**Hand-over after the visit to the orchard and rice contractors**

They want a folding crop-spraying quadcopter for small, steep or wet plots where a tractor can't go. One operator drives from plot to plot, lifts the craft out of a van, sprays and moves on. We expect to sell 300 a year.

What it must do:
- Carry 10 litres (10 kg) of spray, and hover for 0.13 hours with the tank full.
- Deliver at least 3 L/min. They stock 110-02 flat fan tips, which pass 0.9 L/min each at 4 bar, and want to keep them.
- Run on the packs that they own: 44.4 V, 14 Ah, 152 mm wide, 180 mm long and 80 mm high, 4 kg. Packs are changed at every landing.
- Weigh no more than 20 kg with battery and empty tank, because one person lifts it.
- Stow in a van bay 750 mm square with the propellers on. Loose aerials may come off.
- Be ready to fly within two minutes of leaving the van, without tools.

It works in its own spray drift, in dust and strong sun, and is filled from a can in the field. Crop chemicals and fertiliser will get on everything.

Cost: 2,500 euros to build, without the pack. Moulds and dies may take 60,000 euros in all, written off over three years.

The maker is a small farm-equipment firm with a metal-cutting shop. It has no room or people for laminating composites.

---

**What the brief comes down to**

I budget 14.5 kg dry with the pack. A first sum over the pieces gives 16.4 kg, so I size for 26.4 kg loaded: 259 N, or 65 N a rotor. For gusts and climbing I want about twice that, and load each arm with 150 N. The pack holds 44.4 × 14 = 622 Wh.

**Lifting 10 litres on their pack**

1. *Propellers of 762 mm.* A rotor with 0.456 m² of disc needs about 500 W of ideal power for 65 N. Four of them, at an assumed 60% overall efficiency, take 3.3 kW. For 0.13 h that is 429 Wh, 69% of the pack. Propellers of 600 mm would need 4.2 kW and 88%, which leaves too little for an aged pack.

2. *Rotors 675 mm from the centre, on the diagonals.* Neighbours stand 955 mm apart, so their tips pass with 193 mm between them.

3. *Direct-drive outrunners, 81 × 20 mm stator, 100 rpm/V.* I estimate hover at 3,000 rpm and 2.2 N m, against 2.5 N m rated. The controllers limit each motor to 63 A; at 0.095 N m/A that gives 6 N m. Two 6901 bearings, 30.5 mm apart between centres, carry each shaft. A gearbox would add wear and a seal for nothing.

**Getting 1,350 mm into a 750 mm bay**

4. *Fold the arms partway out.* A hinge at the hub, 150 mm out, leaves 525 mm of arm; folded along the side, its pod would reach 471 mm from the centre, 942 mm over all. With the hinge at 312 mm and a fold of 130°, the rotor comes to rest 281 mm from the middle line.

5. *Folding blades.* A rigid propeller laid along the folded arm would reach 151 + 381 = 532 mm from the centre. Each blade therefore pivots 39 mm from the shaft and lies back along the arm. Measured over the blades, the folded craft is about 676 mm square.

6. *A screwed sleeve locks the fold.* Thrust bends the joint with 150 × 0.363 = 54 N m. A side latch is quicker, but 0.1 mm of play across a 48 mm face becomes 0.75 mm at the rotor. The sleeve, Tr 52 × 3, draws the two halves together on a 45° cone. Its lower side then carries about 54 / 0.047 = 1.15 kN. Four turns free it, and it slides out to a stop on the arm, so nothing gets lost.

**Keeping it liftable**

7. *Carbon tube for arms and landing gear.* The tubes hold 587 cm³ of material; carbon saves 0.68 kg against aluminium. They are bought cut to length, as the maker can't laminate. The 40 × 37 mm arm tube sees 80 N m at the outer root clamp: 80,000 / 1,683 mm³ = 48 MPa. Dowel screws and a root pin stand in holes of the tubes and keep fold and rotor axes upright.

8. *Two plates make the hub.* The lower one is 3.04 mm and the upper 2.28 mm, both 7075-T6. Eight clamps between them hold the arms.

**Tank and battery on one centre line**

9. *The pack lies in a trough on top of the tank, under the hub.* Lengthwise behind the tank it would sit about 270 mm off centre, and the rear rotors would carry 22 N more than the front pair. Here its middle is 7 mm off. It lifts over a 13 mm lip at the front, and two straps hold it.

10. *Tooling money decides the big shells.* 60,000 euros over 900 craft is 67 euros each. I keep most of that for the parts that need accurate moulds, above all the blades in two hands. The tank is rotomoulded in HDPE with a 3 mm wall; the canopy is vacuum formed in ASA.

**Spray where the air goes down**

11. *Four tips, one under each rotor.* Three would give 2.7 L/min, four give 3.6. That takes 24 W of hydraulic power, and the pump motor has 60 W. The tank empties in 2.8 minutes. The filler cap's valve admits 4 L/min of air and closes against the liquid.

**Blades that pull two kilonewtons**

12. *Moulded PA6-GF30 with a steel sleeve in the eye.* At 4,500 rpm a blade of about 57 g, its centre 165 mm out, pulls 2.1 kN. The 108 mm² beside the sleeve see 19 MPa from that pull alone; bending by thrust, the notch at the eye and fatigue in warm, damp nylon have to be added before release. The neck leaves the eye at its full 10 mm without a step; three narrow flutes below keep it from moulding as a thick lump. Hub and top strap hold the pivot bolt at both ends.

**Wires through a fold, current through one plug**

13. Power and signal wires run inside the arms, through a 30 mm window in each hinge half, with slack coiled in both tubes. Each controller sits in its pod on a finned cover. Liquid hoses hang below the arms in soft clips. The motors can draw 252 A together; the battery coupling bears 200 A, and 300 A at peak.

**How the pieces are made**

- Plates: laser cut, anodised. Battery tray: 5052, laser cut and bent.
- Clamps, pods, covers, leg sockets, hangers: milled 6061-T6. Propeller hub and strap: milled 7075-T6.
- Hinge halves: turned, then milled; hard anodised, which insulates them from the carbon. Motor base and bell cap: turned, then milled.
- Lock sleeve: sawn from a ribbed 6063 extrusion, bored and threaded.
- Blades and tube tees: injection moulded PA6-GF30. Root collars and hose clips: moulded TPU.
- Drop rods and skid foam: cut from tube.
- Bought: carbon tubes, motor kits, bearings, controllers, pump, flow meter, fittings, nozzles, electronics, filler cap.

**Order of assembly, and service**

1. Build each motor, screw it to its pod, plug in the controller while the cover hangs open, close it and add rod and nozzle.
2. Pin the hinge halves, bond the outer tube, screw on the sleeve, add stop and pod, then clamp the inner tube. The rear right one also takes the mast's foot.
3. Dress the lower plate with saddles, leg sockets, board and avionics. Fit the landing gear.
4. Slide the dressed tank in from behind and screw it to the hangers on the rails.
5. Lay the arms on their pins, plug in, add caps and upper plate, then run the hoses and wind a pod strap on each inner tube.
6. Fit mast, canopy and battery. Propellers go on last, balanced on the bench; four screws release each one whole.

The canopy comes off with six screws, and its leads have loops long enough to lift it first.

**Check against the brief**

- 10 litres: only just met by estimate, with the level about 6 mm under the filler's lip; to be confirmed by filling.
- Hover 0.13 h: met by calculation, 69% of the pack; to be flown.
- 3 L/min: met by calculation, 3.6 with 4 bar at the stocked tips; losses in hoses and valves to be tested.
- Their pack: met for size and voltage; changed by hand, with two straps and one plug. Whether it can give 252 A for a few seconds, 18 times its capacity, has to be confirmed.
- 20 kg: met by estimate, 14.5 to 16.4 kg; to be weighed.
- 750 mm square: met, about 676 mm.
- Two minutes: to be tested. No tools: met for arms and blades; the aerial mast has a lock screw, so it must travel fitted if no key is to be used.
- Drift, dust, sun and chemicals: bay sealed at rim and leads, pods drained. The arm tubes still open into the bay, from the pods and from the folded hinges' windows, so their roots need seals round the wires; to be tested.
- 2,500 euros and the tooling sum: not costed, which has to be done before release. Formed canopy, rotomoulded tank and bought tubes serve them.

Trade-offs, some still open:
- Pin friction alone, about 3 N m or 8 N at the pod, can't hold a folded arm, since a pod with its motor weighs more than that. A hook and loop strap, 20 × 400 mm, therefore ties each pod's drop rod to the next arm; in flight it is wound on that arm's inner tube. While a strap is open, an arm can still swing at whoever tilts the craft; this isn't solved, and the fold needs a catch of its own. Undoing all four counts in the two minutes.
- Motor branches have no fuses, since a blown one would drop the craft. The battery plug is the only isolator. A short is left to the pack's fuse; the contractors must say whether theirs have one.
- 4,500 rpm needs 45 V before losses, so full thrust is there at best on a fresh pack. Twice the hover thrust takes 3,000 × √2 = 4,240 rpm, or 42 V before losses; if a used pack can't hold that under load, the motors need more rpm/V.
- A mast that breaks can wreck a rotor. One of 6.35 mm on the hinge's lug would have its first mode near the blades' passing frequency, 100 Hz in hover and 2 × 4,500 / 60 = 150 Hz at most, and its aerial would overlap one tip circle by 2 mm. So the mast is 10 mm thick, in a foot pinched round the inner tube 245 mm out, where the aerial clears the tips by 675 - 245 - 31 - 381 = 18 mm. Over the 81 mm from its foot to the aerial's middle it has 199 N/mm. The arm tube's twist, at an assumed shear modulus of 5 GPa, has 254 N/mm there; together that is 112 N/mm under 42 g, or about 260 Hz. Before release, the mode has to be confirmed by tapping the mast, and the compass tested in its place.
- Leg clamp screws take only 1.2 N m, to spare the carbon.

design.py (build123d, millimetres) builds the pieces and their assembly, and ends with product, the parts list, where each made piece names the folder of its shop programs. Its other words: bodies: what moves as one, the first standing still; joins: how the copies of a body hold; joints: a tree, each at 0 in the pose drawn; stops: copies that meet at the end of a range; cables: drawn only; order: each copy with the way it comes from, and how far; show: about six seconds of the product at work; carries: the load of its use; yearly: how many are made in a year; spec: the ratings, loads, sizes and flows of such a product; drives: what moves each axis; tools: tool points with their payload; balances: it walks, flies, swims or balances. Part 1 of 4:

FILE: design.py
"""Folding 10 litre spraying quadcopter. The canopy's face looks toward -y; the arms lie on the diagonals."""
import functools
import math

from build123d import *


# ---------------------------------------------------------------- layout
ARM_AZIMUTHS = (45, 135, 225, 315)  # rear right, rear left, front left, front right
ARM_Z, ROTOR_R = 437, 675
FOLD_R, FOLD_ANGLE = 312, 130
ROTOR_AZIMUTHS = (145, 133, 154, 34)
BLADE_SWINGS = ((0, 0), (-2, 3), (-2, 0), (13, 11))
ROTOR_HANDS = (1, -1, 1, -1)  # 1 turns anticlockwise from above
VALVE_AZIMUTHS = (215, 305, 120, 310)  # the nozzles turn in their collars
TUBE_D, TUBE_WALL = 40, 1.5
TUBE_ROOT_R = 88
SEAT_PLAY = 0.1  # of the tubes in their sockets, before these are pinched or bonded
DOWEL_SCREW_L, DOWEL_HOLE_D = 4, 3.1  # M3 screws stand in the walls of the arm tubes, and keep folds and rotor axes upright
SNUG_D = TUBE_D - 1  # bore of the soft pieces that are stretched over the arms

# ---------------------------------------------------------------- fasteners
PITCH = {3: 0.5, 4: 0.7, 5: 0.8}
CLEAR = {3: 3.4, 4: 4.5, 5: 5.5}
CAP_HEAD = {3: (5.5, 3, 2.5), 4: (7, 4, 3)}  # ISO 4762: diameter, height, key
BUTTON_HEAD = {3: (5.7, 1.65, 2), 4: (7.6, 2.2, 2.5), 5: (9.5, 2.75, 3)}  # ISO 7380
SUNK_HEAD = {3: (6.72, 2), 5: (11.2, 3)}  # ISO 10642: diameter, key
DRILL_POINT, SPOT_D, SHORT_TAP, LONG_TAP = 140, 6.35, 7, 8
SLIT_W, SLIT_SAW_D, SLIT_OFF = 1, 32, 4.5  # the saw's arbor passes this far from a lug
MILL_R = 3.3  # inside corners of milled outlines

# ---------------------------------------------------------------- hub
FLOOR_Z, LOWER_T, UPPER_T = 407, 3.04, 2.28
PLATE_Z = FLOOR_Z - LOWER_T
CLAMP_RS, CLAMP_T, CLAMP_W, CLAMP_GAP = (95, 141), 8, 56, 1
SADDLE_H, CAP_H = ARM_Z - FLOOR_Z, 27
CLAMP_SCREW_Y, FOOT_SCREW_Y, FOOT_W, FOOT_H, WAIST_H = 24, 14, 40, 5, 8
UPPER_Z, UPPER_TIP_R, UPPER_WAIST_R, UPPER_ARM_W, UPPER_WINDOW_D = ARM_Z + CAP_H, 147, 100, 60, 130
PLATE_INSET, RIM_SEAL_T = 3, 2  # from the canopy's rim; the canopy squeezes the foam on the plate's edge by a quarter
ROOT_PIN_D, ROOT_PIN_L, ROOT_PIN_GRIP, ROOT_PIN_HOLE_D = 4, 12, 0.02, 4.1  # ISO 2338; it clocks the arm, and stops it lengthwise
BRACKET_YS, BRACKET_L, BRACKET_W, BRACKET_H = (-48, 0, 48), 18, 8, 12
BRACKET_FOOT_X, BRACKET_SCREW_Z = -14, 7
DATA_D, SIGNAL_D, PUMP_LEAD_D, LEAD_D, LEAD_SLEEVE_D = 3, 2.5, 5, 7.4, 16  # the two 8 AWG battery leads lie in one sleeve
GROMMET, SMALL_GROMMET, GROMMET_LIP = (20, 25), (12, 16), 2  # hole and flange; the holes pass the plugs, and the grommets are slit and close on the leads
REAR_HOLE, AERIAL_HOLES, PUMP_LEAD_HOLE = (0, 168), ((-56, -116), (56, -116)), (-82, 0)
REAR_LEADS = {"radar": (-3.5, 0, DATA_D), "meter": (3.5, 0, SIGNAL_D)}  # place in the grommet, diameter
GLAND_AT, GLAND_D, GLAND_THREAD_L, GLAND_AF, GLAND_H, GLAND_NUT = (27, -124), 25, 10, 30, 28, (32, 6)  # M25 x 1.5; it takes the pull on the battery leads
PANEL_AT, PANEL_D, PANEL_L, PANEL_FLANGE, PANEL_NUT, PANEL_PLAY = (40, 160), 10, 12, (13, 3), (13, 2.5), 0.2  # M8 socket of the antenna's lead
ANTENNA_PLUG = (8, 6, 11, 30)  # thread, its length, grip, its length
BOARD_PLAN, BOARD_T = [(35, -70, 3), (58, -47, 3), (58, 47, 3), (35, 70, 3)], 2.4
STANDOFF_X, STANDOFF_Y, STANDOFF_H, STANDOFF_AF, BOARD_HOLE_D = 49, 22, 8, 5.5, 3.2
BOARD_Z = FLOOR_Z + STANDOFF_H
BOARD_TOP = BOARD_Z + BOARD_T
XT60, XT30 = (15.6, 8.2, 10, 8, 2, 7.2, 4.5), (10.2, 5.2, 8, 8, 2, 5, 1.8)  # AMASS: length, width, height, plug above it, pins, pitch, board hole
XH2, XH3, XH6 = ((2.5 * pins + 2.4, 5.75, 7, 2, pins, 2.5, 1) for pins in (2, 3, 6))  # JST XH, likewise
XT60_R, SIGNAL_R, PUMP_SOCKET, MODULE_SOCKET, SERVO_SOCKET = 58, 68, (-46, 0), (0, 62), (0, 48)
FEED_PITCH, FEED_Y, FEED_HOLE_D = 16, -60, 4.4  # solder holes of the 8 AWG battery leads
CONTROLLER, POWER_MODULE, RADIO, MODEM = (53, 72, 16), (34, 54, 11), (36, 50, 14), (24, 44, 12)
TAPE_T, PORT_Y, PORT_DEPTH, PORT_PLUG_H = 2, 29, 4, 3
GH2, GH4, GH6 = ((1.25 * pins + 1.25, 4.15) for pins in (2, 4, 6))  # JST GH: length, width
CLIK6 = (14, 5.5)  # Molex CLIK-Mate 2.0, likewise: two pins each for supply and return
PORTS = {  # on the controller's top
    "power": (17, PORT_Y), "antenna": (5.5, PORT_Y), "servo": (-3.5, PORT_Y), "meter": (-12.5, PORT_Y), "radar": (-20.5, PORT_Y), "modem": (21, 0),
    "radio": (-21, -PORT_Y), "lamp": (7, -PORT_Y), "camera": (-7, -PORT_Y), "beacon": (0, 16),
}
WIDE_PORTS = {"power": CLIK6, "servo": GH6}
NARROW_PORTS = [name for name in PORTS if name not in WIDE_PORTS]
CONTROLLER_TOP = BOARD_TOP + TAPE_T + CONTROLLER[2]
POWER_MODULE_AT, RADIO_AT, MODEM_AT = (0, 120), (-14, -108), (74, 0)

# ---------------------------------------------------------------- canopy
WAIST_X, NOSE_Y, TAIL_Y = 114, -163, 192
CANOPY_PLAN = [(63, NOSE_Y, 60), (141, -85, 12), (WAIST_X, -58, 14), (WAIST_X, 58, 14), (141, 85, 12), (34, TAIL_Y, 40)]
RIM_Z, CANOPY_DRAFT, CANOPY_WALL, CANOPY_EDGE_R = 404.5, 3, 1.5, 5
ROOF = [  # y, crown, ridge on it, step beside the band, crease x, crease z, step beside the crease, eaves
    (-175, 475, 0, 0, 84, 475, 0, 473),
    (-140, 494, 0, 1, 88, 488, 2, 476),
    (-100, 508, 0, 3, 92, 495, 4, 479),
    (-50, 518, 1, 5, 96, 497, 5, 479),
    (0, 520, 3, 7, 99, 495, 5, 476),
    (50, 514, 4, 7, 105, 489, 4, 473),
    (100, 501, 4, 7, 114, 478, 2, 471),
    (150, 487, 2, 4, 121, 471, 0, 466),
    (205, 471, 0, 0, 124, 461, 0, 457),
]
ROOF_HALF, BAND_X = 150, 53
COLLAR_R, COLLAR_D, COLLAR_T, COLLAR_HUB_L, ARM_SLOT_W = 160, 65, 4, 8, 46
COLLAR_HUB_D, APRON_T = ARM_SLOT_W + 0.4, 3.5  # hub and apron are tight in the canopy's slot, and shut it down to the plate
CAMERA_Z, LAMP_Z, FITTING_D, FITTING_HOLE_D = 470, 434, 12, 12.3
SEAL_T, BEACON_TAPE_T, BEACON_GAP = 1.5, 1, 0.8  # rubber washers and foam tape on the canopy
BEACON, BEACON_Z, BEACON_LEAD_Z, BEACON_LEAD_D = (34, 24, 22), 450, 460, 8  # the hole passes the lead's plug, and the tape seals it

# ---------------------------------------------------------------- folding joint, along z from the butting faces
SOCKET_R, TUBE_STOP, INNER_L, OUTER_L = 22, 15, 57, 75
LAND_R, LAND_L = 24.2, 22  # the land ends in a 45 degree cone, on which the sleeve centres and draws
PIN_D, PIN_BORE, PIN_L, PIN_Y, PIN_GRIP, KNUCKLE_R = 5, 2.8, 28, 17, 0.02, 5  # ISO 8748 spring pin, tight in all three eyes: 3 N m of friction
TONGUE_W, TONGUE_PLAY, RELIEF_Y = 12, 0.2, 6  # the fork has the longer grip on the pin, so that the tongue turns on it
RELIEF_L = round(KNUCKLE_R / math.tan(math.radians(90 - FOLD_ANGLE / 2)), 1)  # its edge, 10.7 from the pin, is the folded stop
WINDOW_D, WINDOW_Y, WINDOW_EDGE = 30, -4, 1
THREAD_D, THREAD_PITCH, THREAD_FROM, THREAD_LEAD = 52, 3, -10.5, 1.5  # Tr 52 x 3
THREAD_DEPTH, THREAD_ROOT_W, THREAD_ANGLE, FLANK_PLAY = 1.75, 1.1, 30, 0.13
RING_D, RING_CORD, RING_SQUEEZE, RING_Z, RING_GROOVE_W = 50, 2, 0.25, -18, 2.65
RING_COLLAR, RING_COLLAR_R = (-20.5, -15.5), 26.5
LUG_W, LUG_Y, LUG_L, LUG_SEAT_Y, LUG_SCREW_Y, LUG_SCREW_ZS, LUG_SLIT_Z = 10, 29.5, 22, 22.3, 25.5, (-52.5, -39.5), -40
INNER_DOWEL_Z, SET_SCREW_Z, SET_SCREW_L, SET_SCREW_SUNK = -28, 60, 3, 0.2  # the set screw is bonded in with the tube, and the sleeve passes over it
STOP_L, STOP_SCREW_ZS = 17, (4.5, 12.5)  # a ring of its own lets the sleeve go on
SLEEVE_FROM, SLEEVE_TO, SLEEVE_R, SLEEVE_ROOT_R, SLEEVE_RIBS = -21, 32, 30, 28, 18
SLEEVE_TRAVEL, SLEEVE_MOUTH_R = OUTER_L - SLEEVE_TO, RING_D / 2 + RING_CORD - RING_SQUEEZE
SLEEVE_THREAD, SLEEVE_RELIEF_W, SLEEVE_BORE_R, SLEEVE_LIP_R = (-12, 0), 6, 24.5, 22.15
CLIP_RS, CLIP_W, CLIP_T, HOSE_DROP = (210, 475), 6, 2, 34
POD_STRAP_R, POD_STRAP = 225, (20, 400)  # width, length
HOSE_D, SUCTION_D, ROD_HOSE_D, HOSE_GRIP = 8, 12, 6, 12

# ---------------------------------------------------------------- motor pod, from the rotor axis at the height of the arm
POD_BACK, POD_NOSE, POD_HALF, POD_TOP, POD_BOTTOM, COVER_T = -56, 52, 37, 9, -19, 5
POD_PLAN = [(POD_BACK, 26, 3), (-42, POD_HALF, 8), (POD_NOSE, POD_HALF, 25)]
POD_POCKET = [(-43, 25, MILL_R), (-33, 25, 3), (-33, 34.5, MILL_R), (23, 34.5, MILL_R), (23, 24, 3), (43, 24, 4), (49.5, 14, 4)]
DECK_T, SHOULDER_X, NECK_X, NECK_R, NECK_BLEND_R, TUBE_END_X = 3, -46, -93, 22.5, 6.5, -50
NECK_LUG_W, NECK_LUG_Z, NECK_SCREW_Z, NECK_SCREW_XS = 10, -30, -26, (-87, -73)
NECK_DOWEL_X = -68
POD_GROMMET, POD_GROMMET_BORE, WIRE_WAY_Z, WIRE_WAY_L = (22, 25), 18, -6, POD_POCKET[0][0] - TUBE_END_X  # it passes an XT60 plug
PHASE_GROMMET, PHASE_GROMMET_BORE, PHASE_X, PHASE_D, DRAIN_AT, DRAIN_D = (10, 13), 7, 31, 3.2, (-37, 0), 3
COVER_SCREWS = [(x, side * y) for x, y in ((-38, 30), (28, 29)) for side in (1, -1)]
FIN_XS, FIN_GAP, FIN_H = (*range(-29, 22, 5), 36, 41, 46), 3.2, 3
LENS_X, LENS_L, LENS_W = 45, 19, 5
ESC, ESC_X, ESC_RAIL, ESC_RAIL_AT = (68, 42, 12), 9, (10, 24, 7), (-2, -8)  # the rail on its top holds the sockets
PHASE_PLUG, PHASE_PLUG_YS, LAMP_PLUG_Y = (4, 7, 5, 10), (0, -6, -12), -17.5  # bullet: pin, its length, sleeve, its length

# ---------------------------------------------------------------- motor, from the deck of the pod
BELL_R, BELL_FROM, BELL_JOINT, BELL_TOP, BOSS_TOP, BOSS_R = 44, 9, 36, 42.5, 45.5, 19
BASE_R, BASE_T, PILOT_R, PILOT_L = 38, 6, 15, 1.5
BASE_FOOT_R, BASE_FOOT_H = 24, 3  # the foot holds the vents off the deck, so that they breathe and drain
FAN_SLOTS, FAN_SLOT_W, FAN_R, VANE_H, BELL_RECESS_R = 12, 14, 31, 2.5, 20  # vanes under the cap throw the air out below its rim
PILOT_SEAT_D, PILOT_SEAT_L = 2 * PILOT_R + 0.05, PILOT_L + 0.2
POST_R, POST_TOP, VENT_R, VENT_D, VENTS, MOTOR_PCD = 16, 36.5, 30, 11, 8, 40
STATOR_D, STATOR_Z, STATOR_H, TEETH, MAGNETS, AIR_GAP, MAGNET_T = 81, 12, 20, 36, 40, 0.4, 2  # 8120 stator
RING_BORE_R = STATOR_D / 2 + AIR_GAP + MAGNET_T
BEARING_BORE, BEARING_OD, BEARING_W, BEARING_INNER_OD, BEARING_TOP, LIP_R = 12, 24, 6, 15.8, 35, 10.5  # 6901
BELL_CEILING, SHAFT_HEAD_R, SHAFT_HEAD_H, SHAFT_GRIP = 39.5, 8, 2, 0.04
JOURNAL_D, BEARING_SEAT_R = BEARING_BORE + 0.01, BEARING_OD / 2 + 0.015  # the outer rings are bonded in
SHAFT_END = 0.3 - PILOT_L  # short of the lower bearing's face, so that the screw clamps rings and spacers

# ---------------------------------------------------------------- propeller, from the top of the bell
HUB_L, HUB_W, HUB_T, HUB_PAD = 100, 22, 5, (32, 31)
HUB_SCREWS = [(x, y) for x in (11, -11) for y in (11, -11)]  # beside the strap's waist, so that the propeller comes off whole
PIVOT_X, POST_X, HUB_POST, HUB_BORE, PIVOT_HOLE_D = 39, 23, (6, 14), 2 * SHAFT_HEAD_R + 0.05, 5.1
STRAP_T, STRAP_FLANGE_T, STRAP_WAIST, STRAP_BLEND_R, STRAP_RIB, STRAP_RIB_R = 7, 3, 15, 6.5, (92, 12), 2
ROOT_R, ROOT_T, WASHER_T = 12.5, 10, 1.6
BLADE_SLEEVE_D, BUSH_D, BUSH_PLAY = 14, 8, 0.06  # the moulded-in sleeve turns on the bush
NECK_L = 60  # the neck leaves the eye as an oval of the eye's thickness, and flows into the aerofoil
FLAT_L, RUN_OUT_R = 16, 60  # the eye's faces run on along the neck, and out of it in an arc
FLUTE_W, FLUTE_R, FLUTE_DRAFT = 2, 0.9, 3  # three flutes part the neck's underside into ribs, so that it moulds without voids
FLUTES = [((9.5, 6.5, 1), (NECK_L, 8.5, 2)), ((11.5, 0, 1), (NECK_L, 1.5, -0.5)), ((9.5, -6.5, 1), (NECK_L, -6.5, -3))]  # ends of their floors, which run out of the face
SHIM_T, WAVE_DS, WAVE_T, WAVE_H = 0.5, (8.2, 14), 0.15, 0.6  # DIN 988 shims; the wave spring between them is 1.08 high when free
ROOT_Z = 2 * SHIM_T + WAVE_H  # the spring lies under the blade, so that the thrust bears on solid washer and strap
BLADE_FOLD = (-102.3, 102.9)  # back and forward, to the post of the hub
JAW = ROOT_Z + ROOT_T + WASHER_T
BLADE_L, BLADE_CONE, BLADE_CAMBER, BLADE_LAND = 342, 13, 0.04, 0.8
BLADE = [  # from the pivot: x, leading edge, trailing edge, twist, thickness
    (0, 11, -11, 0, 10.6),
    (14, 12, -12, 2, 10.6),
    (35, 15, -17, 10, 7),
    (NECK_L, 19, -27, 18, 5),
    (85, 21, -31, 19, 4.2),
    (130, 22, -28, 17, 3.9),
    (190, 21, -23, 14, 3.4),
    (250, 19, -18, 11, 2.8),
    (305, 14, -13, 9, 2.3),
    (332, 11, -10, 8, 2),
    (BLADE_L, 6, -7, 8, 1.8),
]

# ---------------------------------------------------------------- drop rod and nozzle
ROD_X, ROD_D, ROD_WALL, ROD_L = 12, 19.05, 1.2, 155
FLANGE_R, FLANGE_T, FLANGE_SCREW_Y, SPIGOT_L, SPIGOT_BORE = 16.5, 3.5, 12.8, 38, 7
ROD_SCREW_Z, ROD_SLOT_Z, ROD_SLOT = -30, -58, (26, 7)
RING_CLAMP_R, RING_LUG_W, RING_LUG_Y, RING_SCREW_Y, NOZZLE_COLLAR_T = 12, 10, 19, 15, 14
VALVE_Z, NOZZLE_L = -22, 58

# ---------------------------------------------------------------- landing gear
LEG_D, LEG_WALL, LEG_SPLAY, LEG_TOP_X, LEG_Y = 18, 1.5, 22.5, 112, 72
FOAM_D, FOAM_BORE, FOAM_FROM, SKID_HALF, RAIL_Z = 38, 17.5, 91, 253, 275
SKID_Z = FOAM_D / 2
SKID_X, RAIL_X = (LEG_TOP_X + (PLATE_Z - z) * math.tan(math.radians(LEG_SPLAY)) for z in (SKID_Z, RAIL_Z))
LEG_SOCKET_W, LEG_SOCKET_L, LEG_STOP, LEG_SOCKET_HEEL = 24, 42, 14, (-25, -9)
LEG_SOCKET_SCREWS, LEG_PINCH, LEG_LUG = ((-19, 7), (-19, -7), (1, 0)), (36, -14), -19
LEG_COLLAR_L = 13  # a cut across the socket, as far as the leg's axis, frees this much of its mouth to close on the leg; the pinch screw takes 1.2 N m
TEE_R, TEE_HALF, TEE_BRANCH, TEE_GAP, TEE_STOP = 12, 17, 32, 0.5, 11
TEE_EAR, TEE_EAR_R, TEE_EAR_TS, TEE_HOLES = 14.2, 4, (3, 6.2), (3.2, 2.3)  # the screw passes one ear, and forms its thread in the other
PEG_D, PEG_L, PEG_HOLE_D = 4, 1.4, 4.2  # locks the through tube of a tee
HANGER_Y, HANGER_T, HANGER_TAB_T, HANGER_SCREW_Z = 30, 12, 4, 235

# ---------------------------------------------------------------- tank
TANK_WALL, TANK_R, TANK_BLEND_R, TANK_COVE_R = 3, 9, 6, 4
TANK_HALF, TANK_FLOOR, TANK_BELT, BELT_H, TANK_TOP = 158, 146, 222, 26, 315
NOSE, BROW, TAIL = (120, -151, 212), (121, -114, 301), (110, 178, TANK_BELT)
BELT_FRONT, BELT_REAR = (TANK_HALF, -62, TANK_BELT), (TANK_HALF, 95, TANK_BELT)
TOP_FRONT, TOP_REAR = (121, -72, TANK_TOP), (121, 130, TANK_TOP)
KEEL_FRONT, KEEL_REAR = (68, -97, TANK_FLOOR), (68, 140, TANK_FLOOR)
BELLY_FRONT, BELLY_REAR, BELLY_TOP = (106, -30, 152), (106, 90, 152), (146, -44, 228)
TROUGH_X, TROUGH_Z, TROUGH_END = 87, 277, 108
RECESS_X, RECESS_Y, RECESS_Z = 47, -119, 253
SPOUT_W, SPOUT_FROM, SPOUT_ZS, FILLER_D, FILLER_L, FILLER_BORE = 88, 140, (205, 312), 60, 26, 44  # S60 x 6 neck
FILLER_Y, FILLER_Z, FILLER_LEAN = 212, 292, 30  # it leans back, so that a funnel clears canopy and beacon
BREATHER_SEAT_R, BREATHER_SEAT_H, BREATHER_D, BREATHER_BORE = 6, 7, 6, 4  # the valve in the filler cap lets in as much air as the pump draws liquid
BREATHER_RELIEF_R, BREATHER_RELIEF_D, UMBRELLA_T = 4.5, 1, 1  # two holes under its umbrella relieve a warm tank
BILL_L, BILL_TAPER_L, BILL_LIP_T, BILL_SLIT = 10, 7, 0.5, 0.2  # its bill, drawn just open, shuts against the liquid
OUTLET_Y, OUTLET_D, OUTLET_END, OUTLET_BORE, OUTLET_PITCH = -64, 40, 114, 30, 2
NECK_FLANGE, NECK_PILOT_T = 4, 3
BOSS_D, BOSS_L, BOSS_FLANGE_D, BOSS_FLANGE_T, INSERT_D, INSERT_L = 11, 11, 16, 2, 6.3, 8.5
TRAY_SCREWS = [(x, y) for x in (37, -37) for y in (-55, 67)]
KEEL_SCREWS = [(x, y) for x in (45, -45) for y in (25, 120)]
GASKET_SQUEEZE = 0.4  # under the filler cap and the outlet cap
GASKET_T, OUTLET_CAP_R, OUTLET_CAP_FLOOR, OUTLET_CAP_SKIRT, PORT_D, PORT_PITCH = 2, 24, 8, 16, 13.16, 1.337  # G1/4 port
PUMP_PLATE_T, PUMP_PLATE_PLAN = 4.76, [(53, 17, 6), (53, 128, 6), (32, 155, 20), (32, 202, 6)]
PUMP_Y, PUMP_DROP, RADAR_Y, RADAR = 70, 28.5, 180, (66, 66, 18)
PUMP_SCREWS = [(x, PUMP_Y + y) for x in (33, -33) for y in (20, -20)]
RADAR_SCREWS = [(x, RADAR_Y) for x in (24, -24)]
PUMP_PLATE_WINDOWS = [(0, PUMP_Y, 44, 80), (0, 162, 30, 56)]

# ---------------------------------------------------------------- battery and antenna
BATTERY, BATTERY_FRONT = (152, 180, 80), -97
TRAY_T, TRAY_BEND_R, TRAY_HALF, TRAY_H, TRAY_PLAY = 1.52, 2, 78, 24, 0.5
TRAY_FROM, TRAY_TO = BATTERY_FRONT - TRAY_PLAY + TRAY_BEND_R, BATTERY_FRONT + BATTERY[1] + TRAY_PLAY - TRAY_BEND_R
TRAY_TAB_W, TRAY_LIP_H = 80, 13  # the battery is lifted over the front lip, and stops at the rear tab
STRAP_YS, STRAP_W, STRAP_T_WEB, STRAP_SLOT, STRAP_SLOT_Z, PAD = (-30, 48), 25, 1.5, (28, 4), 15, (24, 146, 5)
PAD_X, PAD_R = 55, 3
TRAY_Z = TROUGH_Z + BOSS_FLANGE_T
BATTERY_Z = TRAY_Z + TRAY_T + PAD[2]
MAST_D, MAST_L, MAST_R, MAST_FOOT, MAST_HOLE_D, PUCK_D = 10, 87, 245, (19, 12), 10.05, 62  # the foot's socket: width, depth
MAST_LOCK_L, MAST_LIFT, MAST_TIES = 4, 15, (26, 50)
MAST_PIN_D, MAST_PIN_L, MAST_PIN_GRIP, MAST_PIN_ZS = 2, 12, 0.02, (10, MAST_L - 4.5)  # ISO 2338; they key foot, mast and compass to one heading
MAST_NOTCH = (MAST_PIN_D + 0.05, 3.5)  # width, depth


# ---------------------------------------------------------------- sketches and features that many pieces share
UP, DOWN = (Align.CENTER, Align.CENTER, Align.MIN), (Align.CENTER, Align.CENTER, Align.MAX)


def mirrored(half):
    """The right half of an outline, and its left half on the way back."""
    return [*half, *((-x, *rest) for x, *rest in reversed(half) if x)]


def about_x(half):
    """The lower half of an outline, and its upper half on the way back."""
    return [*((x, -y, *r) for x, y, *r in half), *reversed(half)]


def polar(r, angle, z=0):
    return Vector(r * math.cos(math.radians(angle)), r * math.sin(math.radians(angle)), z)


def outline(corners):
    """A polygon of (x, y) or (x, y, corner radius)."""
    with BuildSketch() as sketch:
        Polygon(*[c[:2] for c in corners], align=None)
        for x, y, *radius in corners:
            if radius and radius[0]:
                fillet(sketch.vertices().sort_by_distance((x, y, 0))[0], radius[0])
    return sketch.sketch


def turned(profile):
    """A body of revolution about z from (r, z) corners."""
    with BuildPart() as body:
        with BuildSketch(Plane.XZ):
            add(outline(profile))
        revolve(axis=Axis.Z)
    return body.part


def tube(outer_r, inner_r, z0, z1):
    return turned([(inner_r, z0), (outer_r, z0), (outer_r, z1), (inner_r, z1)])


def holes(places, way, d, depth, sink=0, core=0):
    """Cuts holes along way; sink is the diameter of a countersink, core how far the tap drill goes on."""
    profile = [(0, 0), (sink / 2, 0), (d / 2, (sink - d) / 2)] if sink else [(0, 0), (d / 2, 0)]
    profile.append((d / 2, depth))
    if core:
        r = (d - PITCH[d]) / 2
        profile += [(r, depth), (r, depth + core), (0, depth + core + r / math.tan(math.radians(DRILL_POINT / 2)))]
    else:
        profile.append((0, depth))
    cutter = turned(profile)
    add([Plane(Vector(at), z_dir=way) * cutter for at in places], mode=Mode.SUBTRACT)


def tapped(places, way, d, depth):
    holes(places, way, d, depth, core=3 * PITCH[d])


def saw_slit(plane, start, end):
    """Cuts the slit that a slitting saw leaves when its centre runs from start to end."""
    with BuildSketch() as sweep:
        SlotCenterPoint((Vector(start) + Vector(end)) / 2, end, SLIT_SAW_D)
    extrude(plane * sweep.sketch, SLIT_W / 2, both=True, mode=Mode.SUBTRACT)


def lugged_ring(r, lug_w, lug_y, blend=MILL_R):
    """A disc with a lug toward +y for a pinch screw."""
    with BuildSketch() as ring:
        Circle(r)
        Rectangle(lug_w, lug_y, align=(Align.CENTER, Align.MIN))
        fillet([v for v in ring.vertices() if abs(abs(v.X) - lug_w / 2) < 1e-6 and v.Y < r], blend)
        fillet(ring.vertices().group_by(Axis.Y)[-1], 1)
    return ring.sketch


def rounded_block(size, radius):
    with BuildPart() as block:
        with BuildSketch():
            RectangleRounded(size[0], size[1], radius)
        extrude(amount=size[2])
        chamfer(block.edges().group_by(Axis.Z)[-1], 1)
    return block.part


# ---------------------------------------------------------------- hub
def on_arms(radii, across):
    return [tuple(polar(r, a) + polar(side * across, a + 90))[:2] for a in ARM_AZIMUTHS for r in radii for side in (1, -1)]


def canopy_skin(z, inside=0):
    """How far the canopy's wall lies inside its rim at height z."""
    return (z - RIM_Z) * math.tan(math.radians(CANOPY_DRAFT)) + inside


BRACKET_X = WAIST_X - canopy_skin(FLOOR_Z + BRACKET_SCREW_Z, CANOPY_WALL)
SADDLE_FEET, CLAMP_SCREWS = on_arms(CLAMP_RS, FOOT_SCREW_Y), on_arms(CLAMP_RS, CLAMP_SCREW_Y)
BRACKET_FEET = [(side * (BRACKET_X + BRACKET_FOOT_X), y) for side in (1, -1) for y in BRACKET_YS]
LEGS = [(side, y) for side in (1, -1) for y in (-LEG_Y, LEG_Y)]
LEG_FEET = [(side * (LEG_TOP_X + dx), y + dy) for side, y in LEGS for dx, dy in LEG_SOCKET_SCREWS]
STANDOFFS = [(x, y) for x in (STANDOFF_X, -STANDOFF_X) for y in (STANDOFF_Y, -STANDOFF_Y)]
LOWER_PLATE_SCREWS = SADDLE_FEET + BRACKET_FEET + LEG_FEET + STANDOFFS


def make_lower_plate():
    with BuildPart() as plate:
        with BuildSketch():
            add(outline(mirrored(CANOPY_PLAN)))
            offset(amount=-PLATE_INSET)
        extrude(amount=LOWER_T)
        holes(LOWER_PLATE_SCREWS, (0, 0, 1), CLEAR[3], LOWER_T)
        holes([REAR_HOLE], (0, 0, 1), GROMMET[0], LOWER_T)
        holes([*AERIAL_HOLES, PUMP_LEAD_HOLE], (0, 0, 1), SMALL_GROMMET[0], LOWER_T)
        holes([GLAND_AT], (0, 0, 1), GLAND_D + PANEL_PLAY, LOWER_T)
        holes([PANEL_AT], (0, 0, 1), PANEL_D + PANEL_PLAY, LOWER_T)
    return plate.part


def make_upper_plate():
    half = UPPER_ARM_W / 2
    arm = ((UPPER_WAIST_R, -half, 12), (UPPER_TIP_R, -half, 5), (UPPER_TIP_R, half, 5), (UPPER_WAIST_R, half, 12))
    with BuildPart() as plate:
        extrude(outline([(*tuple(polar(r, a) + polar(t, a + 90))[:2], round_) for a in ARM_AZIMUTHS for r, t, round_ in arm]), UPPER_T)
        holes([(0, 0)], (0, 0, 1), UPPER_WINDOW_D, UPPER_T)
        holes(CLAMP_SCREWS, (0, 0, 1), CLEAR[3], UPPER_T)
    return plate.part


def make_root_saddle():
    """Lower half of a root clamp; the tube lies along z, and y is up."""
    with BuildPart() as saddle:
        with BuildSketch():
            add(outline(mirrored([(FOOT_W / 2, -SADDLE_H), (FOOT_W / 2, FOOT_H - SADDLE_H, 4), (CLAMP_W / 2, FOOT_H + WAIST_H - SADDLE_H, 3), (CLAMP_W / 2, -CLAMP_GAP / 2)])))
            Circle(TUBE_D / 2, mode=Mode.SUBTRACT)
            with Locations((0, -SADDLE_H)):
                RectangleRounded(FOOT_SCREW_Y + 4, 2 * FOOT_H, 4, mode=Mode.SUBTRACT)
        extrude(amount=CLAMP_T)
        tapped([(s * CLAMP_SCREW_Y, -CLAMP_GAP / 2, CLAMP_T / 2) for s in (1, -1)], (0, -1, 0), 3, SHORT_TAP)
        tapped([(s * FOOT_SCREW_Y, -SADDLE_H, CLAMP_T / 2) for s in (1, -1)], (0, 1, 0), 3, SHORT_TAP)
        holes([(0, -SADDLE_H, CLAMP_T / 2)], (0, 1, 0), ROOT_PIN_D - ROOT_PIN_GRIP, SADDLE_H)
    return saddle.part


def make_root_cap():
    with BuildPart() as cap:
        with BuildSketch():
            add(outline(mirrored([(CLAMP_W / 2, CLAMP_GAP / 2), (CLAMP_W / 2, CAP_H, 1)])))
            Circle(TUBE_D / 2, mode=Mode.SUBTRACT)
        extrude(amount=CLAMP_T)
        holes([(s * CLAMP_SCREW_Y, CAP_H, CLAMP_T / 2) for s in (1, -1)], (0, -1, 0), CLEAR[3], CAP_H)
    return cap.part


def make_canopy_bracket():
    """The outer face leans with the canopy's wall, and passes x = 0 at the screw."""
    lean = math.tan(math.radians(CANOPY_DRAFT))
    with BuildPart() as bracket:
        with BuildSketch(Plane.XZ):
            add(outline([(-BRACKET_L, 0), (BRACKET_SCREW_Z * lean, 0), ((BRACKET_SCREW_Z - BRACKET_H) * lean, BRACKET_H, 1), (-BRACKET_L, BRACKET_H, 1)]))
        extrude(amount=BRACKET_W / 2, both=True)
        holes([(BRACKET_FOOT_X, 0, 0)], (0, 0, 1), 3, BRACKET_H)
        tapped([(1, 0, BRACKET_SCREW_Z)], (-1, 0, 0), 3, LONG_TAP)
    return bracket.part


def roof_section(n, inside):
    (y, crown, ridge, step, crease_x, crease_z, drop, eaves), before, after = ROOF[n], ROOF[max(n - 1, 0)], ROOF[min(n + 1, len(ROOF) - 1)]
    depth = inside * math.hypot(1, (after[1] - before[1]) / (after[0] - before[0]))
    foot, ledge = crown - 5 - step, crease_z - drop - 2
    half = [  # place along the curve, x, z
        (150, ROOF_HALF, eaves - 3),
        (129, (ROOF_HALF + crease_x + 8) / 2, (eaves - 3 + ledge) / 2),
        (108, crease_x + 8, ledge),
        (104, crease_x + 4, (crease_z + ledge) / 2),
        (100, crease_x, crease_z),
        (79, (crease_x + BAND_X + 5) / 2, (crease_z + foot) / 2),
        (58, BAND_X + 5, foot),
        (53, BAND_X, foot + 1 + step / 2),
        (48, BAND_X - 5, crown - 3),
        (28, BAND_X / 2, crown - 1),
        (10, 10, crown),
        (0, 0, crown + ridge),
    ]
    points, spacing = [Vector(x, y, z) for x, z in mirrored([p[1:] for p in half])], [-p[0] for p in mirrored(half)]
    outer = Edge.make_spline(points, parameters=spacing)
    top = Edge.make_spline([at + outer.tangent_at(at).cross(Vector(0, depth, 0)) for at in points], parameters=spacing)
    corners = [top @ 1, Vector(-ROOF_HALF, y, RIM_Z - 40), Vector(ROOF_HALF, y, RIM_Z - 40), top @ 0]
    return Wire([top, *(Edge.make_line(a, b) for a, b in zip(corners, corners[1:]))])


@functools.cache
def canopy_body(inside=0, below=0):
    """The solid under the canopy's outer face, or under a face that far inside it, from below the rim."""
    with BuildPart() as body:
        with BuildSketch(Plane.XY.offset(RIM_Z - below)):
            add(outline(mirrored(CANOPY_PLAN)))
            if inside:
                offset(amount=-canopy_skin(RIM_Z - below, inside))
        extrude(amount=140 + below, taper=CANOPY_DRAFT)
        add(Solid.make_loft([roof_section(n, inside) for n in range(len(ROOF))]), mode=Mode.INTERSECT)
        roof = body.faces().filter_by(GeomType.BSPLINE).sort_by(SortBy.AREA)[-1]
        fillet(roof.edges(), CANOPY_EDGE_R - inside)
    return body.part


def on_canopy_face(z):
    """A place on the canopy's front wall, with its z pointing out."""
    return Pos(0, NOSE_Y + canopy_skin(z), z) * Rot(90 - CANOPY_DRAFT, 0, 0)


CANOPY_SCREWS = [(side * (BRACKET_X + CANOPY_WALL), y, FLOOR_Z + BRACKET_SCREW_Z) for side in (1, -1) for y in BRACKET_YS]


def make_canopy():
    skin, room = canopy_body(), canopy_body(CANOPY_WALL, 2)
    with BuildPart() as canopy:
        add(skin)
        add(room, mode=Mode.SUBTRACT)
        with BuildSketch(*[Plane(polar(COLLAR_R - 15, a, ARM_Z), polar(1, a + 90), polar(1, a)) for a in ARM_AZIMUTHS]):
            with Locations((0, RIM_Z - ARM_Z)):
                SlotCenterToCenter(2 * (ARM_Z - RIM_Z), ARM_SLOT_W, rotation=90)
        extrude(amount=25, mode=Mode.SUBTRACT)
        for side in (1, -1):
            holes([(x + side, y, z) for x, y, z in CANOPY_SCREWS if x * side > 0], (-side, 0, 0), CLEAR[3], 5)
        for z in (CAMERA_Z, LAMP_Z):
            face = Plane(on_canopy_face(z))
            holes([face.origin + face.z_dir], -face.z_dir, FITTING_HOLE_D, 5)
        holes([(0, TAIL_Y, BEACON_LEAD_Z)], (0, -1, 0), BEACON_LEAD_D, 6)
    return canopy.part


def make_root_collar():
    """The flange's back lies on z = 0; the hub passes through the canopy's slot, and the apron reaches down along x."""
    r, hub = SNUG_D / 2, COLLAR_HUB_D / 2
    with BuildPart() as collar:
        add(turned([(r, -COLLAR_HUB_L), (hub - 0.4, -COLLAR_HUB_L), (hub - 0.2, 0), (COLLAR_D / 2, 0), (COLLAR_D / 2 - 0.3, COLLAR_T - 1, 1.5),
                    (hub - 0.5, COLLAR_T, 1), (hub - 1, COLLAR_T + 1.5), (r, COLLAR_T + 1.5)]))
        with BuildSketch():
            Circle(hub)
            Rectangle(SADDLE_H, COLLAR_HUB_D, align=(Align.MIN, Align.CENTER))
        extrude(amount=-APRON_T, taper=1)
        Cylinder(r, 2 * COLLAR_HUB_L, mode=Mode.SUBTRACT)
    return collar.part


CONNECTORS = {
    "Motor": (XT60, [Pos(polar(XT60_R, a)) * Rot(0, 0, a + 90) for a in ARM_AZIMUTHS]),
    "Signal": (XH2, [Pos(polar(SIGNAL_R, a)) * Rot(0, 0, a + 90) for a in ARM_AZIMUTHS]),
    "Module": (XT30, [Pos(MODULE_SOCKET)]),
    "Pump": (XH3, [Pos(PUMP_SOCKET) * Rot(0, 0, 90)]),
    "Servo": (XH6, [Pos(SERVO_SOCKET)]),
}


def make_power_board():
    with BuildPart() as board:
        extrude(outline(mirrored(BOARD_PLAN)), BOARD_T)
        holes(STANDOFFS, (0, 0, 1), BOARD_HOLE_D, BOARD_T)
        holes([(s * FEED_PITCH / 2, FEED_Y) for s in (1, -1)], (0, 0, 1), FEED_HOLE_D, BOARD_T)
        for (*_, pins, pitch, d), places in CONNECTORS.values():
            holes([(at * Pos((n - (pins - 1) / 2) * pitch, 0)).position for at in places for n in range(pins)], (0, 0, 1), d, BOARD_T)
    return board.part


# ---------------------------------------------------------------- folding joint
BORE_R, SOCKET_LEAD = (TUBE_D + SEAT_PLAY) / 2, 0.5
INNER_OUTSIDE = [
    (SOCKET_R, RING_COLLAR[0]), (RING_COLLAR_R, RING_COLLAR[0]),
    (RING_COLLAR_R, RING_Z - RING_GROOVE_W / 2), (RING_D / 2, RING_Z - RING_GROOVE_W / 2),
    (RING_D / 2, RING_Z + RING_GROOVE_W / 2), (RING_COLLAR_R, RING_Z + RING_GROOVE_W / 2),
    (RING_COLLAR_R, RING_COLLAR[1] - SOCKET_LEAD), (RING_COLLAR_R - SOCKET_LEAD, RING_COLLAR[1]),
    (SOCKET_R, RING_COLLAR[1]), (SOCKET_R, THREAD_FROM), (THREAD_D / 2, THREAD_FROM), (THREAD_D / 2, -THREAD_LEAD), (THREAD_D / 2 - THREAD_LEAD, 0),
]
CONE_END = LAND_L + LAND_R - SOCKET_R


def knuckle(toward):
    """The round-topped rib that carries the pin, standing out of a butting face."""
    with BuildPart() as rib:
        with BuildSketch(Plane.YZ):
            with Locations((PIN_Y, 0)):
                Circle(KNUCKLE_R)
        extrude(amount=LAND_R, both=True)
        Cylinder(LAND_R, 2 * KNUCKLE_R, mode=Mode.INTERSECT)
        split(bisect_by=Plane.XY, keep=Keep.TOP if toward > 0 else Keep.BOTTOM)
    return rib.part


def thread_groove(root_r, crest_r, start, end):
    """The turns of a right-handed trapezoidal groove, whose middle passes the x axis at z = start."""
    half, flare = THREAD_ROOT_W / 2, abs(crest_r - root_r) * math.tan(math.radians(THREAD_ANGLE / 2))
    section = Plane.XZ * outline([(root_r, -half), (crest_r, -half - flare), (crest_r, half + flare), (root_r, half)])
    turn = Solid.sweep(section.face(), Wire(Edge.make_helix(THREAD_PITCH, THREAD_PITCH, root_r).edges()), is_frenet=True)
    return [Pos(0, 0, start + n * THREAD_PITCH) * turn for n in range(math.ceil((end - start) / THREAD_PITCH))]


HINGE_SAW = [(LUG_Y + SLIT_OFF, z) for z in (-INNER_L - SLIT_SAW_D / 2 - 2, LUG_SLIT_Z)]
STOP_SAW = [(LUG_Y + SLIT_OFF, z) for z in (-SLIT_SAW_D / 2 - 2, STOP_L + 2)]
THREAD_START = THREAD_FROM - THREAD_PITCH / 2
SLEEVE_THREAD_START = THREAD_START - 1.5 * THREAD_PITCH + FLANK_PLAY  # tightened, the sleeve bears on one flank


def lug_screws(zs):
    return [(-LUG_W / 2, LUG_SCREW_Y, z) for z in zs]


def pinch_lug(start, length, screw_zs, saw):
    """Cuts the seat, the screw holes and the slit of a socket's lug."""
    with Locations((-LUG_W / 2, LUG_SEAT_Y, start)):
        Box(LUG_W, LUG_W, length, align=(Align.MAX, Align.MIN, Align.MIN), mode=Mode.SUBTRACT)
    holes(lug_screws(screw_zs), (1, 0, 0), 3, LUG_W + 2)
    holes(lug_screws(screw_zs), (1, 0, 0), CLEAR[3], LUG_W / 2)
    saw_slit(Plane.YZ, *saw)


def wire_window(toward):
    holes([(0, WINDOW_Y, 0)], (0, 0, toward), WINDOW_D, TUBE_STOP, sink=WINDOW_D + 2 * WINDOW_EDGE)


def make_inner_hinge():
    """The fork of the fold, with the sleeve's thread. The pin lies along x, and the arm folds toward +y."""
    with BuildPart() as fork:
        add(turned([(0, -TUBE_STOP), (BORE_R, -TUBE_STOP), (BORE_R, SOCKET_LEAD - INNER_L), (BORE_R + SOCKET_LEAD, -INNER_L), (SOCKET_R, -INNER_L), *INNER_OUTSIDE, (0, 0)]))
        for turn in thread_groove(THREAD_D / 2 - THREAD_DEPTH, THREAD_D / 2 + 0.2, THREAD_START, 1):
            add(turn, mode=Mode.SUBTRACT)
        with BuildSketch(Plane.XY.offset(-INNER_L)):
            add(lugged_ring(SOCKET_R, LUG_W, LUG_Y))
            Circle(SOCKET_R - 1, mode=Mode.SUBTRACT)
        extrude(amount=LUG_L)
        add(knuckle(1))
        with BuildSketch(Plane.XY.offset(KNUCKLE_R)):
            with Locations((0, PIN_Y + KNUCKLE_R)):
                Rectangle(2 * LAND_R, LAND_R, align=(Align.CENTER, Align.MIN))
            with Locations((0, RELIEF_Y)):
                Rectangle(TONGUE_W + TONGUE_PLAY, LAND_R, align=(Align.CENTER, Align.MIN))
        extrude(amount=-KNUCKLE_R - RELIEF_L, mode=Mode.SUBTRACT)
        wire_window(-1)
        holes([(-LAND_R, PIN_Y, 0)], (1, 0, 0), PIN_D, 2 * LAND_R)
        holes([(-LAND_R, PIN_Y, 0)], (1, 0, 0), SPOT_D, LAND_R - PIN_L / 2)
        holes([(-SOCKET_R, 0, INNER_DOWEL_Z)], (1, 0, 0), 3, DOWEL_SCREW_L)
        pinch_lug(-INNER_L, LUG_L, LUG_SCREW_ZS, HINGE_SAW)
    return fork.part


OUTER_OUTSIDE = [(LAND_R, LAND_L), (SOCKET_R, CONE_END), (SOCKET_R, OUTER_L - SOCKET_LEAD), (SOCKET_R - SOCKET_LEAD, OUTER_L)]


def make_outer_hinge():
    """The tongue of the fold, bonded on the outer tube; the flat on its land clears the fork's thread."""
    with BuildPart() as tongue:
        add(turned([(0, 0), (LAND_R, 0), *OUTER_OUTSIDE, (BORE_R + SOCKET_LEAD, OUTER_L), (BORE_R, OUTER_L - SOCKET_LEAD), (BORE_R, TUBE_STOP), (0, TUBE_STOP)]))
        add(knuckle(-1))
        with BuildSketch(Plane.XY.offset(-KNUCKLE_R)):
            with Locations((0, RELIEF_Y)):
                Rectangle(2 * LAND_R, LAND_R, align=(Align.CENTER, Align.MIN))
                Rectangle(TONGUE_W, PIN_Y + KNUCKLE_R - RELIEF_Y, align=(Align.CENTER, Align.MIN), mode=Mode.SUBTRACT)
        extrude(amount=KNUCKLE_R + RELIEF_L, mode=Mode.SUBTRACT)
        with Locations((0, PIN_Y + KNUCKLE_R)):
            Box(2 * LAND_R, LAND_R, CONE_END, align=(Align.CENTER, Align.MIN, Align.MIN), mode=Mode.SUBTRACT)
        wire_window(1)
        holes([(-LAND_R, PIN_Y, 0)], (1, 0, 0), PIN_D, 2 * LAND_R)
        holes([(-SOCKET_R, 0, SET_SCREW_Z)], (1, 0, 0), 3, DOWEL_SCREW_L)
    return tongue.part


def make_sleeve_stop():
    """Pinched on the outer tube against the socket's end, it keeps the opened sleeve on the socket."""
    with BuildPart() as stop:
        extrude(lugged_ring(SOCKET_R, LUG_W, LUG_Y), STOP_L)
        holes([(0, 0, STOP_L)], (0, 0, -1), 2 * BORE_R, STOP_L, sink=2 * (BORE_R + SOCKET_LEAD))
        pinch_lug(0, STOP_L, STOP_SCREW_ZS, STOP_SAW)
    return stop.part


SLEEVE_SECTION = [tuple(polar(r, (k + part) * 360 / SLEEVE_RIBS))[:2] for k in range(SLEEVE_RIBS)
                  for r, part in ((SLEEVE_ROOT_R, 0), (SLEEVE_R, 0.1), (SLEEVE_R, 0.55), (SLEEVE_ROOT_R, 0.65))]
SLEEVE_END_R, SLEEVE_BEVEL, SLEEVE_RAMP = SLEEVE_ROOT_R - 0.2, 2.2, SLEEVE_MOUTH_R - SLEEVE_BORE_R
SLEEVE_MOUTH = [  # each step that meets the hinge on the way home is a ramp
    (SLEEVE_MOUTH_R + 0.55, SLEEVE_FROM), (SLEEVE_MOUTH_R, SLEEVE_FROM + 1.5), (SLEEVE_MOUTH_R, SLEEVE_THREAD[0] - SLEEVE_RAMP), (SLEEVE_BORE_R, SLEEVE_THREAD[0]),
]
SLEEVE_RELIEF = [(r, SLEEVE_THREAD[1] + z) for r, z in ((SLEEVE_BORE_R, 0), (SLEEVE_MOUTH_R, 0), (SLEEVE_MOUTH_R, SLEEVE_RELIEF_W), (SLEEVE_BORE_R, SLEEVE_RELIEF_W))]

SLEEVE_CONE = [(r, LAND_L + LAND_R - r) for r in (SLEEVE_BORE_R, SLEEVE_LIP_R)]
SLEEVE_BORE = [*SLEEVE_MOUTH, *SLEEVE_RELIEF, *SLEEVE_CONE, (SLEEVE_LIP_R, SLEEVE_TO - 0.5), (SLEEVE_LIP_R + 0.5, SLEEVE_TO)]


def make_lock_sleeve():
    end_r = SLEEVE_END_R
    with BuildPart() as sleeve:
        with BuildSketch(Plane.XY.offset(SLEEVE_FROM)):
            Polygon(*SLEEVE_SECTION, align=None)
        extrude(amount=SLEEVE_TO - SLEEVE_FROM)
        add(turned([*SLEEVE_BORE, (end_r, SLEEVE_TO), (end_r + 2 * SLEEVE_BEVEL, SLEEVE_TO - 2 * SLEEVE_BEVEL),
                    (end_r + 2 * SLEEVE_BEVEL, SLEEVE_FROM + 2 * SLEEVE_BEVEL), (end_r, SLEEVE_FROM)]), mode=Mode.INTERSECT)
        for turn in thread_groove(SLEEVE_BORE_R + THREAD_DEPTH, SLEEVE_BORE_R - 0.2, SLEEVE_THREAD_START, SLEEVE_THREAD[1] + 1):
            add(turn, mode=Mode.SUBTRACT)
    return sleeve.part


def make_hose_clip():
    """A band round the arm with an eye for the hose below it, parted in its middle plane."""
    with BuildPart() as clip:
        with BuildSketch():
            Circle(SNUG_D / 2 + CLIP_T)
            Rectangle(2 * CLIP_T, HOSE_DROP, align=(Align.CENTER, Align.MAX))
            with Locations((0, -HOSE_DROP)):
                Circle(HOSE_D / 2 + CLIP_T + 0.1)
                Circle(HOSE_D / 2 + 0.1, mode=Mode.SUBTRACT)
            Circle(SNUG_D / 2, mode=Mode.SUBTRACT)
        extrude(amount=CLIP_W / 2, both=True)
    return clip.part


# ---------------------------------------------------------------- motor pod
MOTOR_SCREWS = [tuple(polar(MOTOR_PCD / 2, a))[:2] for a in (45, 135, 225, 315)]
FLANGE_SCREWS = [(ROD_X, s * FLANGE_SCREW_Y) for s in (1, -1)]
POD_UNDERSIDE = POD_BOTTOM - COVER_T
NECK_SCREWS = [(x, NECK_LUG_W / 2, NECK_SCREW_Z) for x in NECK_SCREW_XS]
NECK_SAW = [(x, NECK_LUG_Z - SLIT_OFF) for x in (NECK_X - SLIT_SAW_D / 2 - 2, NECK_SCREW_XS[1])]


def neck_section():
    """The tube clamp as seen along the arm, with its lug below."""
    return lugged_ring(NECK_R, NECK_LUG_W, -NECK_LUG_Z, NECK_BLEND_R).rotate(Axis.Z, 180)


def shoulder_section():
    """The back wall of the pod, where the clamp rises above the deck."""
    with BuildSketch() as wall:
        Circle(NECK_R)
        with Locations((0, POD_TOP)):
            Rectangle(2 * POD_HALF, POD_TOP - POD_UNDERSIDE, align=(Align.CENTER, Align.MAX))
        fillet([v for v in wall.vertices() if abs(v.Y - POD_TOP) < 1e-6 and abs(v.X) < NECK_R], NECK_BLEND_R)
    return wall.sketch


def make_motor_pod():
    plan = outline(about_x(POD_PLAN))
    with BuildPart() as pod:
        extrude(Plane.YZ.offset(POD_BACK) * shoulder_section(), SHOULDER_X - POD_BACK)
        extrude(Plane.XY.offset(POD_UNDERSIDE) * plan, NECK_R - POD_UNDERSIDE, mode=Mode.INTERSECT)
        extrude(Plane.XY.offset(POD_BOTTOM) * plan, POD_TOP - POD_BOTTOM)
        extrude(Plane.YZ.offset(NECK_X) * neck_section(), POD_BACK - NECK_X)
        extrude(Plane.XY.offset(POD_BOTTOM) * outline(about_x(POD_POCKET)), POD_TOP - DECK_T - POD_BOTTOM, mode=Mode.SUBTRACT)
        holes([(NECK_X, 0, 0)], (1, 0, 0), 2 * BORE_R, TUBE_END_X - NECK_X, sink=2 * (BORE_R + SOCKET_LEAD))
        holes([(NECK_DOWEL_X, 0, NECK_R)], (0, 0, -1), 3, DOWEL_SCREW_L)
        holes([(TUBE_END_X, 0, WIRE_WAY_Z)], (1, 0, 0), POD_GROMMET[0], 10)
        holes([(0, 0, POD_TOP)], (0, 0, -1), PILOT_SEAT_D, PILOT_SEAT_L)
        holes([(0, 0, POD_TOP)], (0, 0, -1), 2 * LIP_R, DECK_T)
        holes([(*at, POD_TOP) for at in MOTOR_SCREWS], (0, 0, -1), CLEAR[4], DECK_T)
        holes([(PHASE_X, 0, POD_TOP)], (0, 0, -1), PHASE_GROMMET[0], DECK_T)
        with BuildSketch(Plane.XY.offset(POD_TOP)):
            with Locations((LENS_X, 0)):
                SlotOverall(LENS_L, LENS_W, rotation=90)
        extrude(amount=-DECK_T, mode=Mode.SUBTRACT)
        tapped([(*at, POD_BOTTOM) for at in COVER_SCREWS], (0, 0, 1), 3, SHORT_TAP)
        holes(NECK_SCREWS, (0, 1, 0), SPOT_D, NECK_LUG_W)
        holes(NECK_SCREWS, (0, -1, 0), 3, NECK_LUG_W + 3)
        holes(NECK_SCREWS, (0, -1, 0), CLEAR[3], NECK_LUG_W / 2)
        saw_slit(Plane.XZ, *NECK_SAW)
    return pod.part


def fin_slots():
    """Centre lines of the slots between the fins; they spare the seat of the rod's flange."""
    reach, spared = POD_HALF + FIN_GAP, FLANGE_R + FIN_GAP / 2
    whole = [((x, -reach), (x, reach)) for x in FIN_XS if abs(x - ROD_X) > spared]
    return whole + [((x, s * reach), (x, s * spared)) for x in FIN_XS if abs(x - ROD_X) <= spared for s in (1, -1)]


def make_pod_cover():
    """Heat sink of the speed controller; its fins end on z = 0."""
    with BuildPart() as cover:
        with BuildSketch():
            add(outline(about_x(POD_PLAN)))
            split(bisect_by=Plane.YZ.offset(SHOULDER_X + 0.2))
        extrude(amount=COVER_T)
        with BuildSketch():
            for a, b in fin_slots():
                SlotCenterPoint((Vector(a) + Vector(b)) / 2, b, FIN_GAP)
        extrude(amount=FIN_H, mode=Mode.SUBTRACT)
        holes(COVER_SCREWS, (0, 0, 1), CLEAR[3], COVER_T, sink=SUNK_HEAD[3][0])
        holes(FLANGE_SCREWS, (0, 0, 1), 3, COVER_T)
        holes([DRAIN_AT], (0, 0, 1), DRAIN_D, COVER_T)
    return cover.part


# ---------------------------------------------------------------- motor
BASE_BORE = [(BEARING_SEAT_R + 0.4, -PILOT_L), (BEARING_SEAT_R, 0.4 - PILOT_L), (BEARING_SEAT_R, BEARING_TOP), (LIP_R, BEARING_TOP), (LIP_R, POST_TOP)]
BASE_POST = [(POST_R - 0.5, POST_TOP), (POST_R, POST_TOP - 0.5), (POST_R, STATOR_Z), (POST_R + 1.5, STATOR_Z), (POST_R + 1.5, BASE_T), (BASE_R - 0.5, BASE_T), (BASE_R, BASE_T - 0.5)]
BASE_FOOT = [(BASE_R, BASE_FOOT_H + 0.5), (BASE_R - 0.5, BASE_FOOT_H), (BASE_FOOT_R, BASE_FOOT_H), (BASE_FOOT_R, 0),
             (PILOT_R, 0), (PILOT_R, 0.3 - PILOT_L), (PILOT_R - 0.3, -PILOT_L)]
VENT_PLACES = [tuple(polar(VENT_R, k * 360 / VENTS))[:2] for k in range(VENTS)]


def make_motor_base():
    with BuildPart() as base:
        add(turned(BASE_BORE + BASE_POST + BASE_FOOT))
        holes(VENT_PLACES, (0, 0, 1), VENT_D, BASE_T)
        holes(MOTOR_SCREWS, (0, 0, 1), 4, BASE_T)
    return base.part


SPIGOT_R, SPIGOT_FROM = RING_BORE_R - 0.03, BELL_JOINT - 3
BELL_RECESS = [(RING_BORE_R - 2, SPIGOT_FROM), (RING_BORE_R - 2, BELL_CEILING - VANE_H), (BELL_RECESS_R, BELL_CEILING - VANE_H), (BELL_RECESS_R, BELL_CEILING)]
BELL_INSIDE = [*BELL_RECESS, (BEARING_BORE / 2, BELL_CEILING), (BEARING_BORE / 2, BOSS_TOP - 0.3), (BEARING_BORE / 2 + 0.3, BOSS_TOP)]
BELL_OUTSIDE = [(BOSS_R, BOSS_TOP), (BELL_R - 1, BELL_TOP), (BELL_R, BELL_TOP - 1)]
BELL_SPIGOT = [(BELL_R, BELL_JOINT + 0.5), (BELL_R - 0.5, BELL_JOINT), (SPIGOT_R, BELL_JOINT), (SPIGOT_R, SPIGOT_FROM + 0.4), (SPIGOT_R - 0.4, SPIGOT_FROM)]


def make_bell_cap():
    """Closed on top against spray; the slots make it a fan, which draws air up through the winding."""
    with BuildPart() as cap:
        add(turned(BELL_INSIDE + BELL_OUTSIDE + BELL_SPIGOT))
        with BuildSketch(Plane.XY.offset(SPIGOT_FROM)):
            with PolarLocations((FAN_R + BELL_R) / 2, FAN_SLOTS):
                SlotCenterToCenter(BELL_R - FAN_R, FAN_SLOT_W)
        extrude(amount=BELL_CEILING - SPIGOT_FROM, mode=Mode.SUBTRACT)
        holes([(*at, BOSS_TOP) for at in HUB_SCREWS], (0, 0, -1), 3, BOSS_TOP - BELL_CEILING)
    return cap.part


SHAFT_R, BELL_SEAT_R, SHAFT_TOP, SHAFT_TAP_L = JOURNAL_D / 2, (BEARING_BORE + SHAFT_GRIP) / 2, BOSS_TOP + SHAFT_HEAD_H, 10
SHAFT_OUTSIDE = [(SHAFT_R - 0.4, SHAFT_END), (SHAFT_R, SHAFT_END + 0.4), (SHAFT_R, BELL_CEILING), (BELL_SEAT_R, BELL_CEILING + 0.5),
                 (BELL_SEAT_R, BOSS_TOP), (SHAFT_HEAD_R, BOSS_TOP), (SHAFT_HEAD_R, SHAFT_TOP - 0.4), (SHAFT_HEAD_R - 0.4, SHAFT_TOP)]


def make_motor_shaft():
    """Its head holds the bell down against the thrust, and centres the propeller."""
    with BuildPart() as shaft:
        add(turned([(0, SHAFT_END), *SHAFT_OUTSIDE, (0, SHAFT_TOP)]))
        tapped([(0, 0, SHAFT_END)], (0, 0, 1), 5, SHAFT_TAP_L)
    return shaft.part


BEARING_SPACER = (BEARING_OD / 2 - 0.05, LIP_R, BEARING_TOP + PILOT_L - 2 * BEARING_W)  # outer radius, inner radius, length
BELL_SPACER = (BEARING_INNER_OD / 2 - 0.1, BEARING_BORE / 2 + 0.05, BELL_CEILING - BEARING_TOP)
SHAFT_SPACER = (*BELL_SPACER[:2], BEARING_SPACER[2])
PIVOT_BUSH = ((BUSH_D - BUSH_PLAY) / 2, PIVOT_HOLE_D / 2, JAW)
BLADE_SLEEVE = (BLADE_SLEEVE_D / 2, BUSH_D / 2, ROOT_T)


def make_bearing_spacer():
    return tube(*BEARING_SPACER[:2], 0, BEARING_SPACER[2])


def make_shaft_spacer():
    return tube(*SHAFT_SPACER[:2], 0, SHAFT_SPACER[2])


def make_bell_spacer():
    return tube(*BELL_SPACER[:2], 0, BELL_SPACER[2])


# ---------------------------------------------------------------- propeller
PIVOTS, POSTS = [(s * PIVOT_X, 0) for s in (1, -1)], [(s * POST_X, 0) for s in (1, -1)]
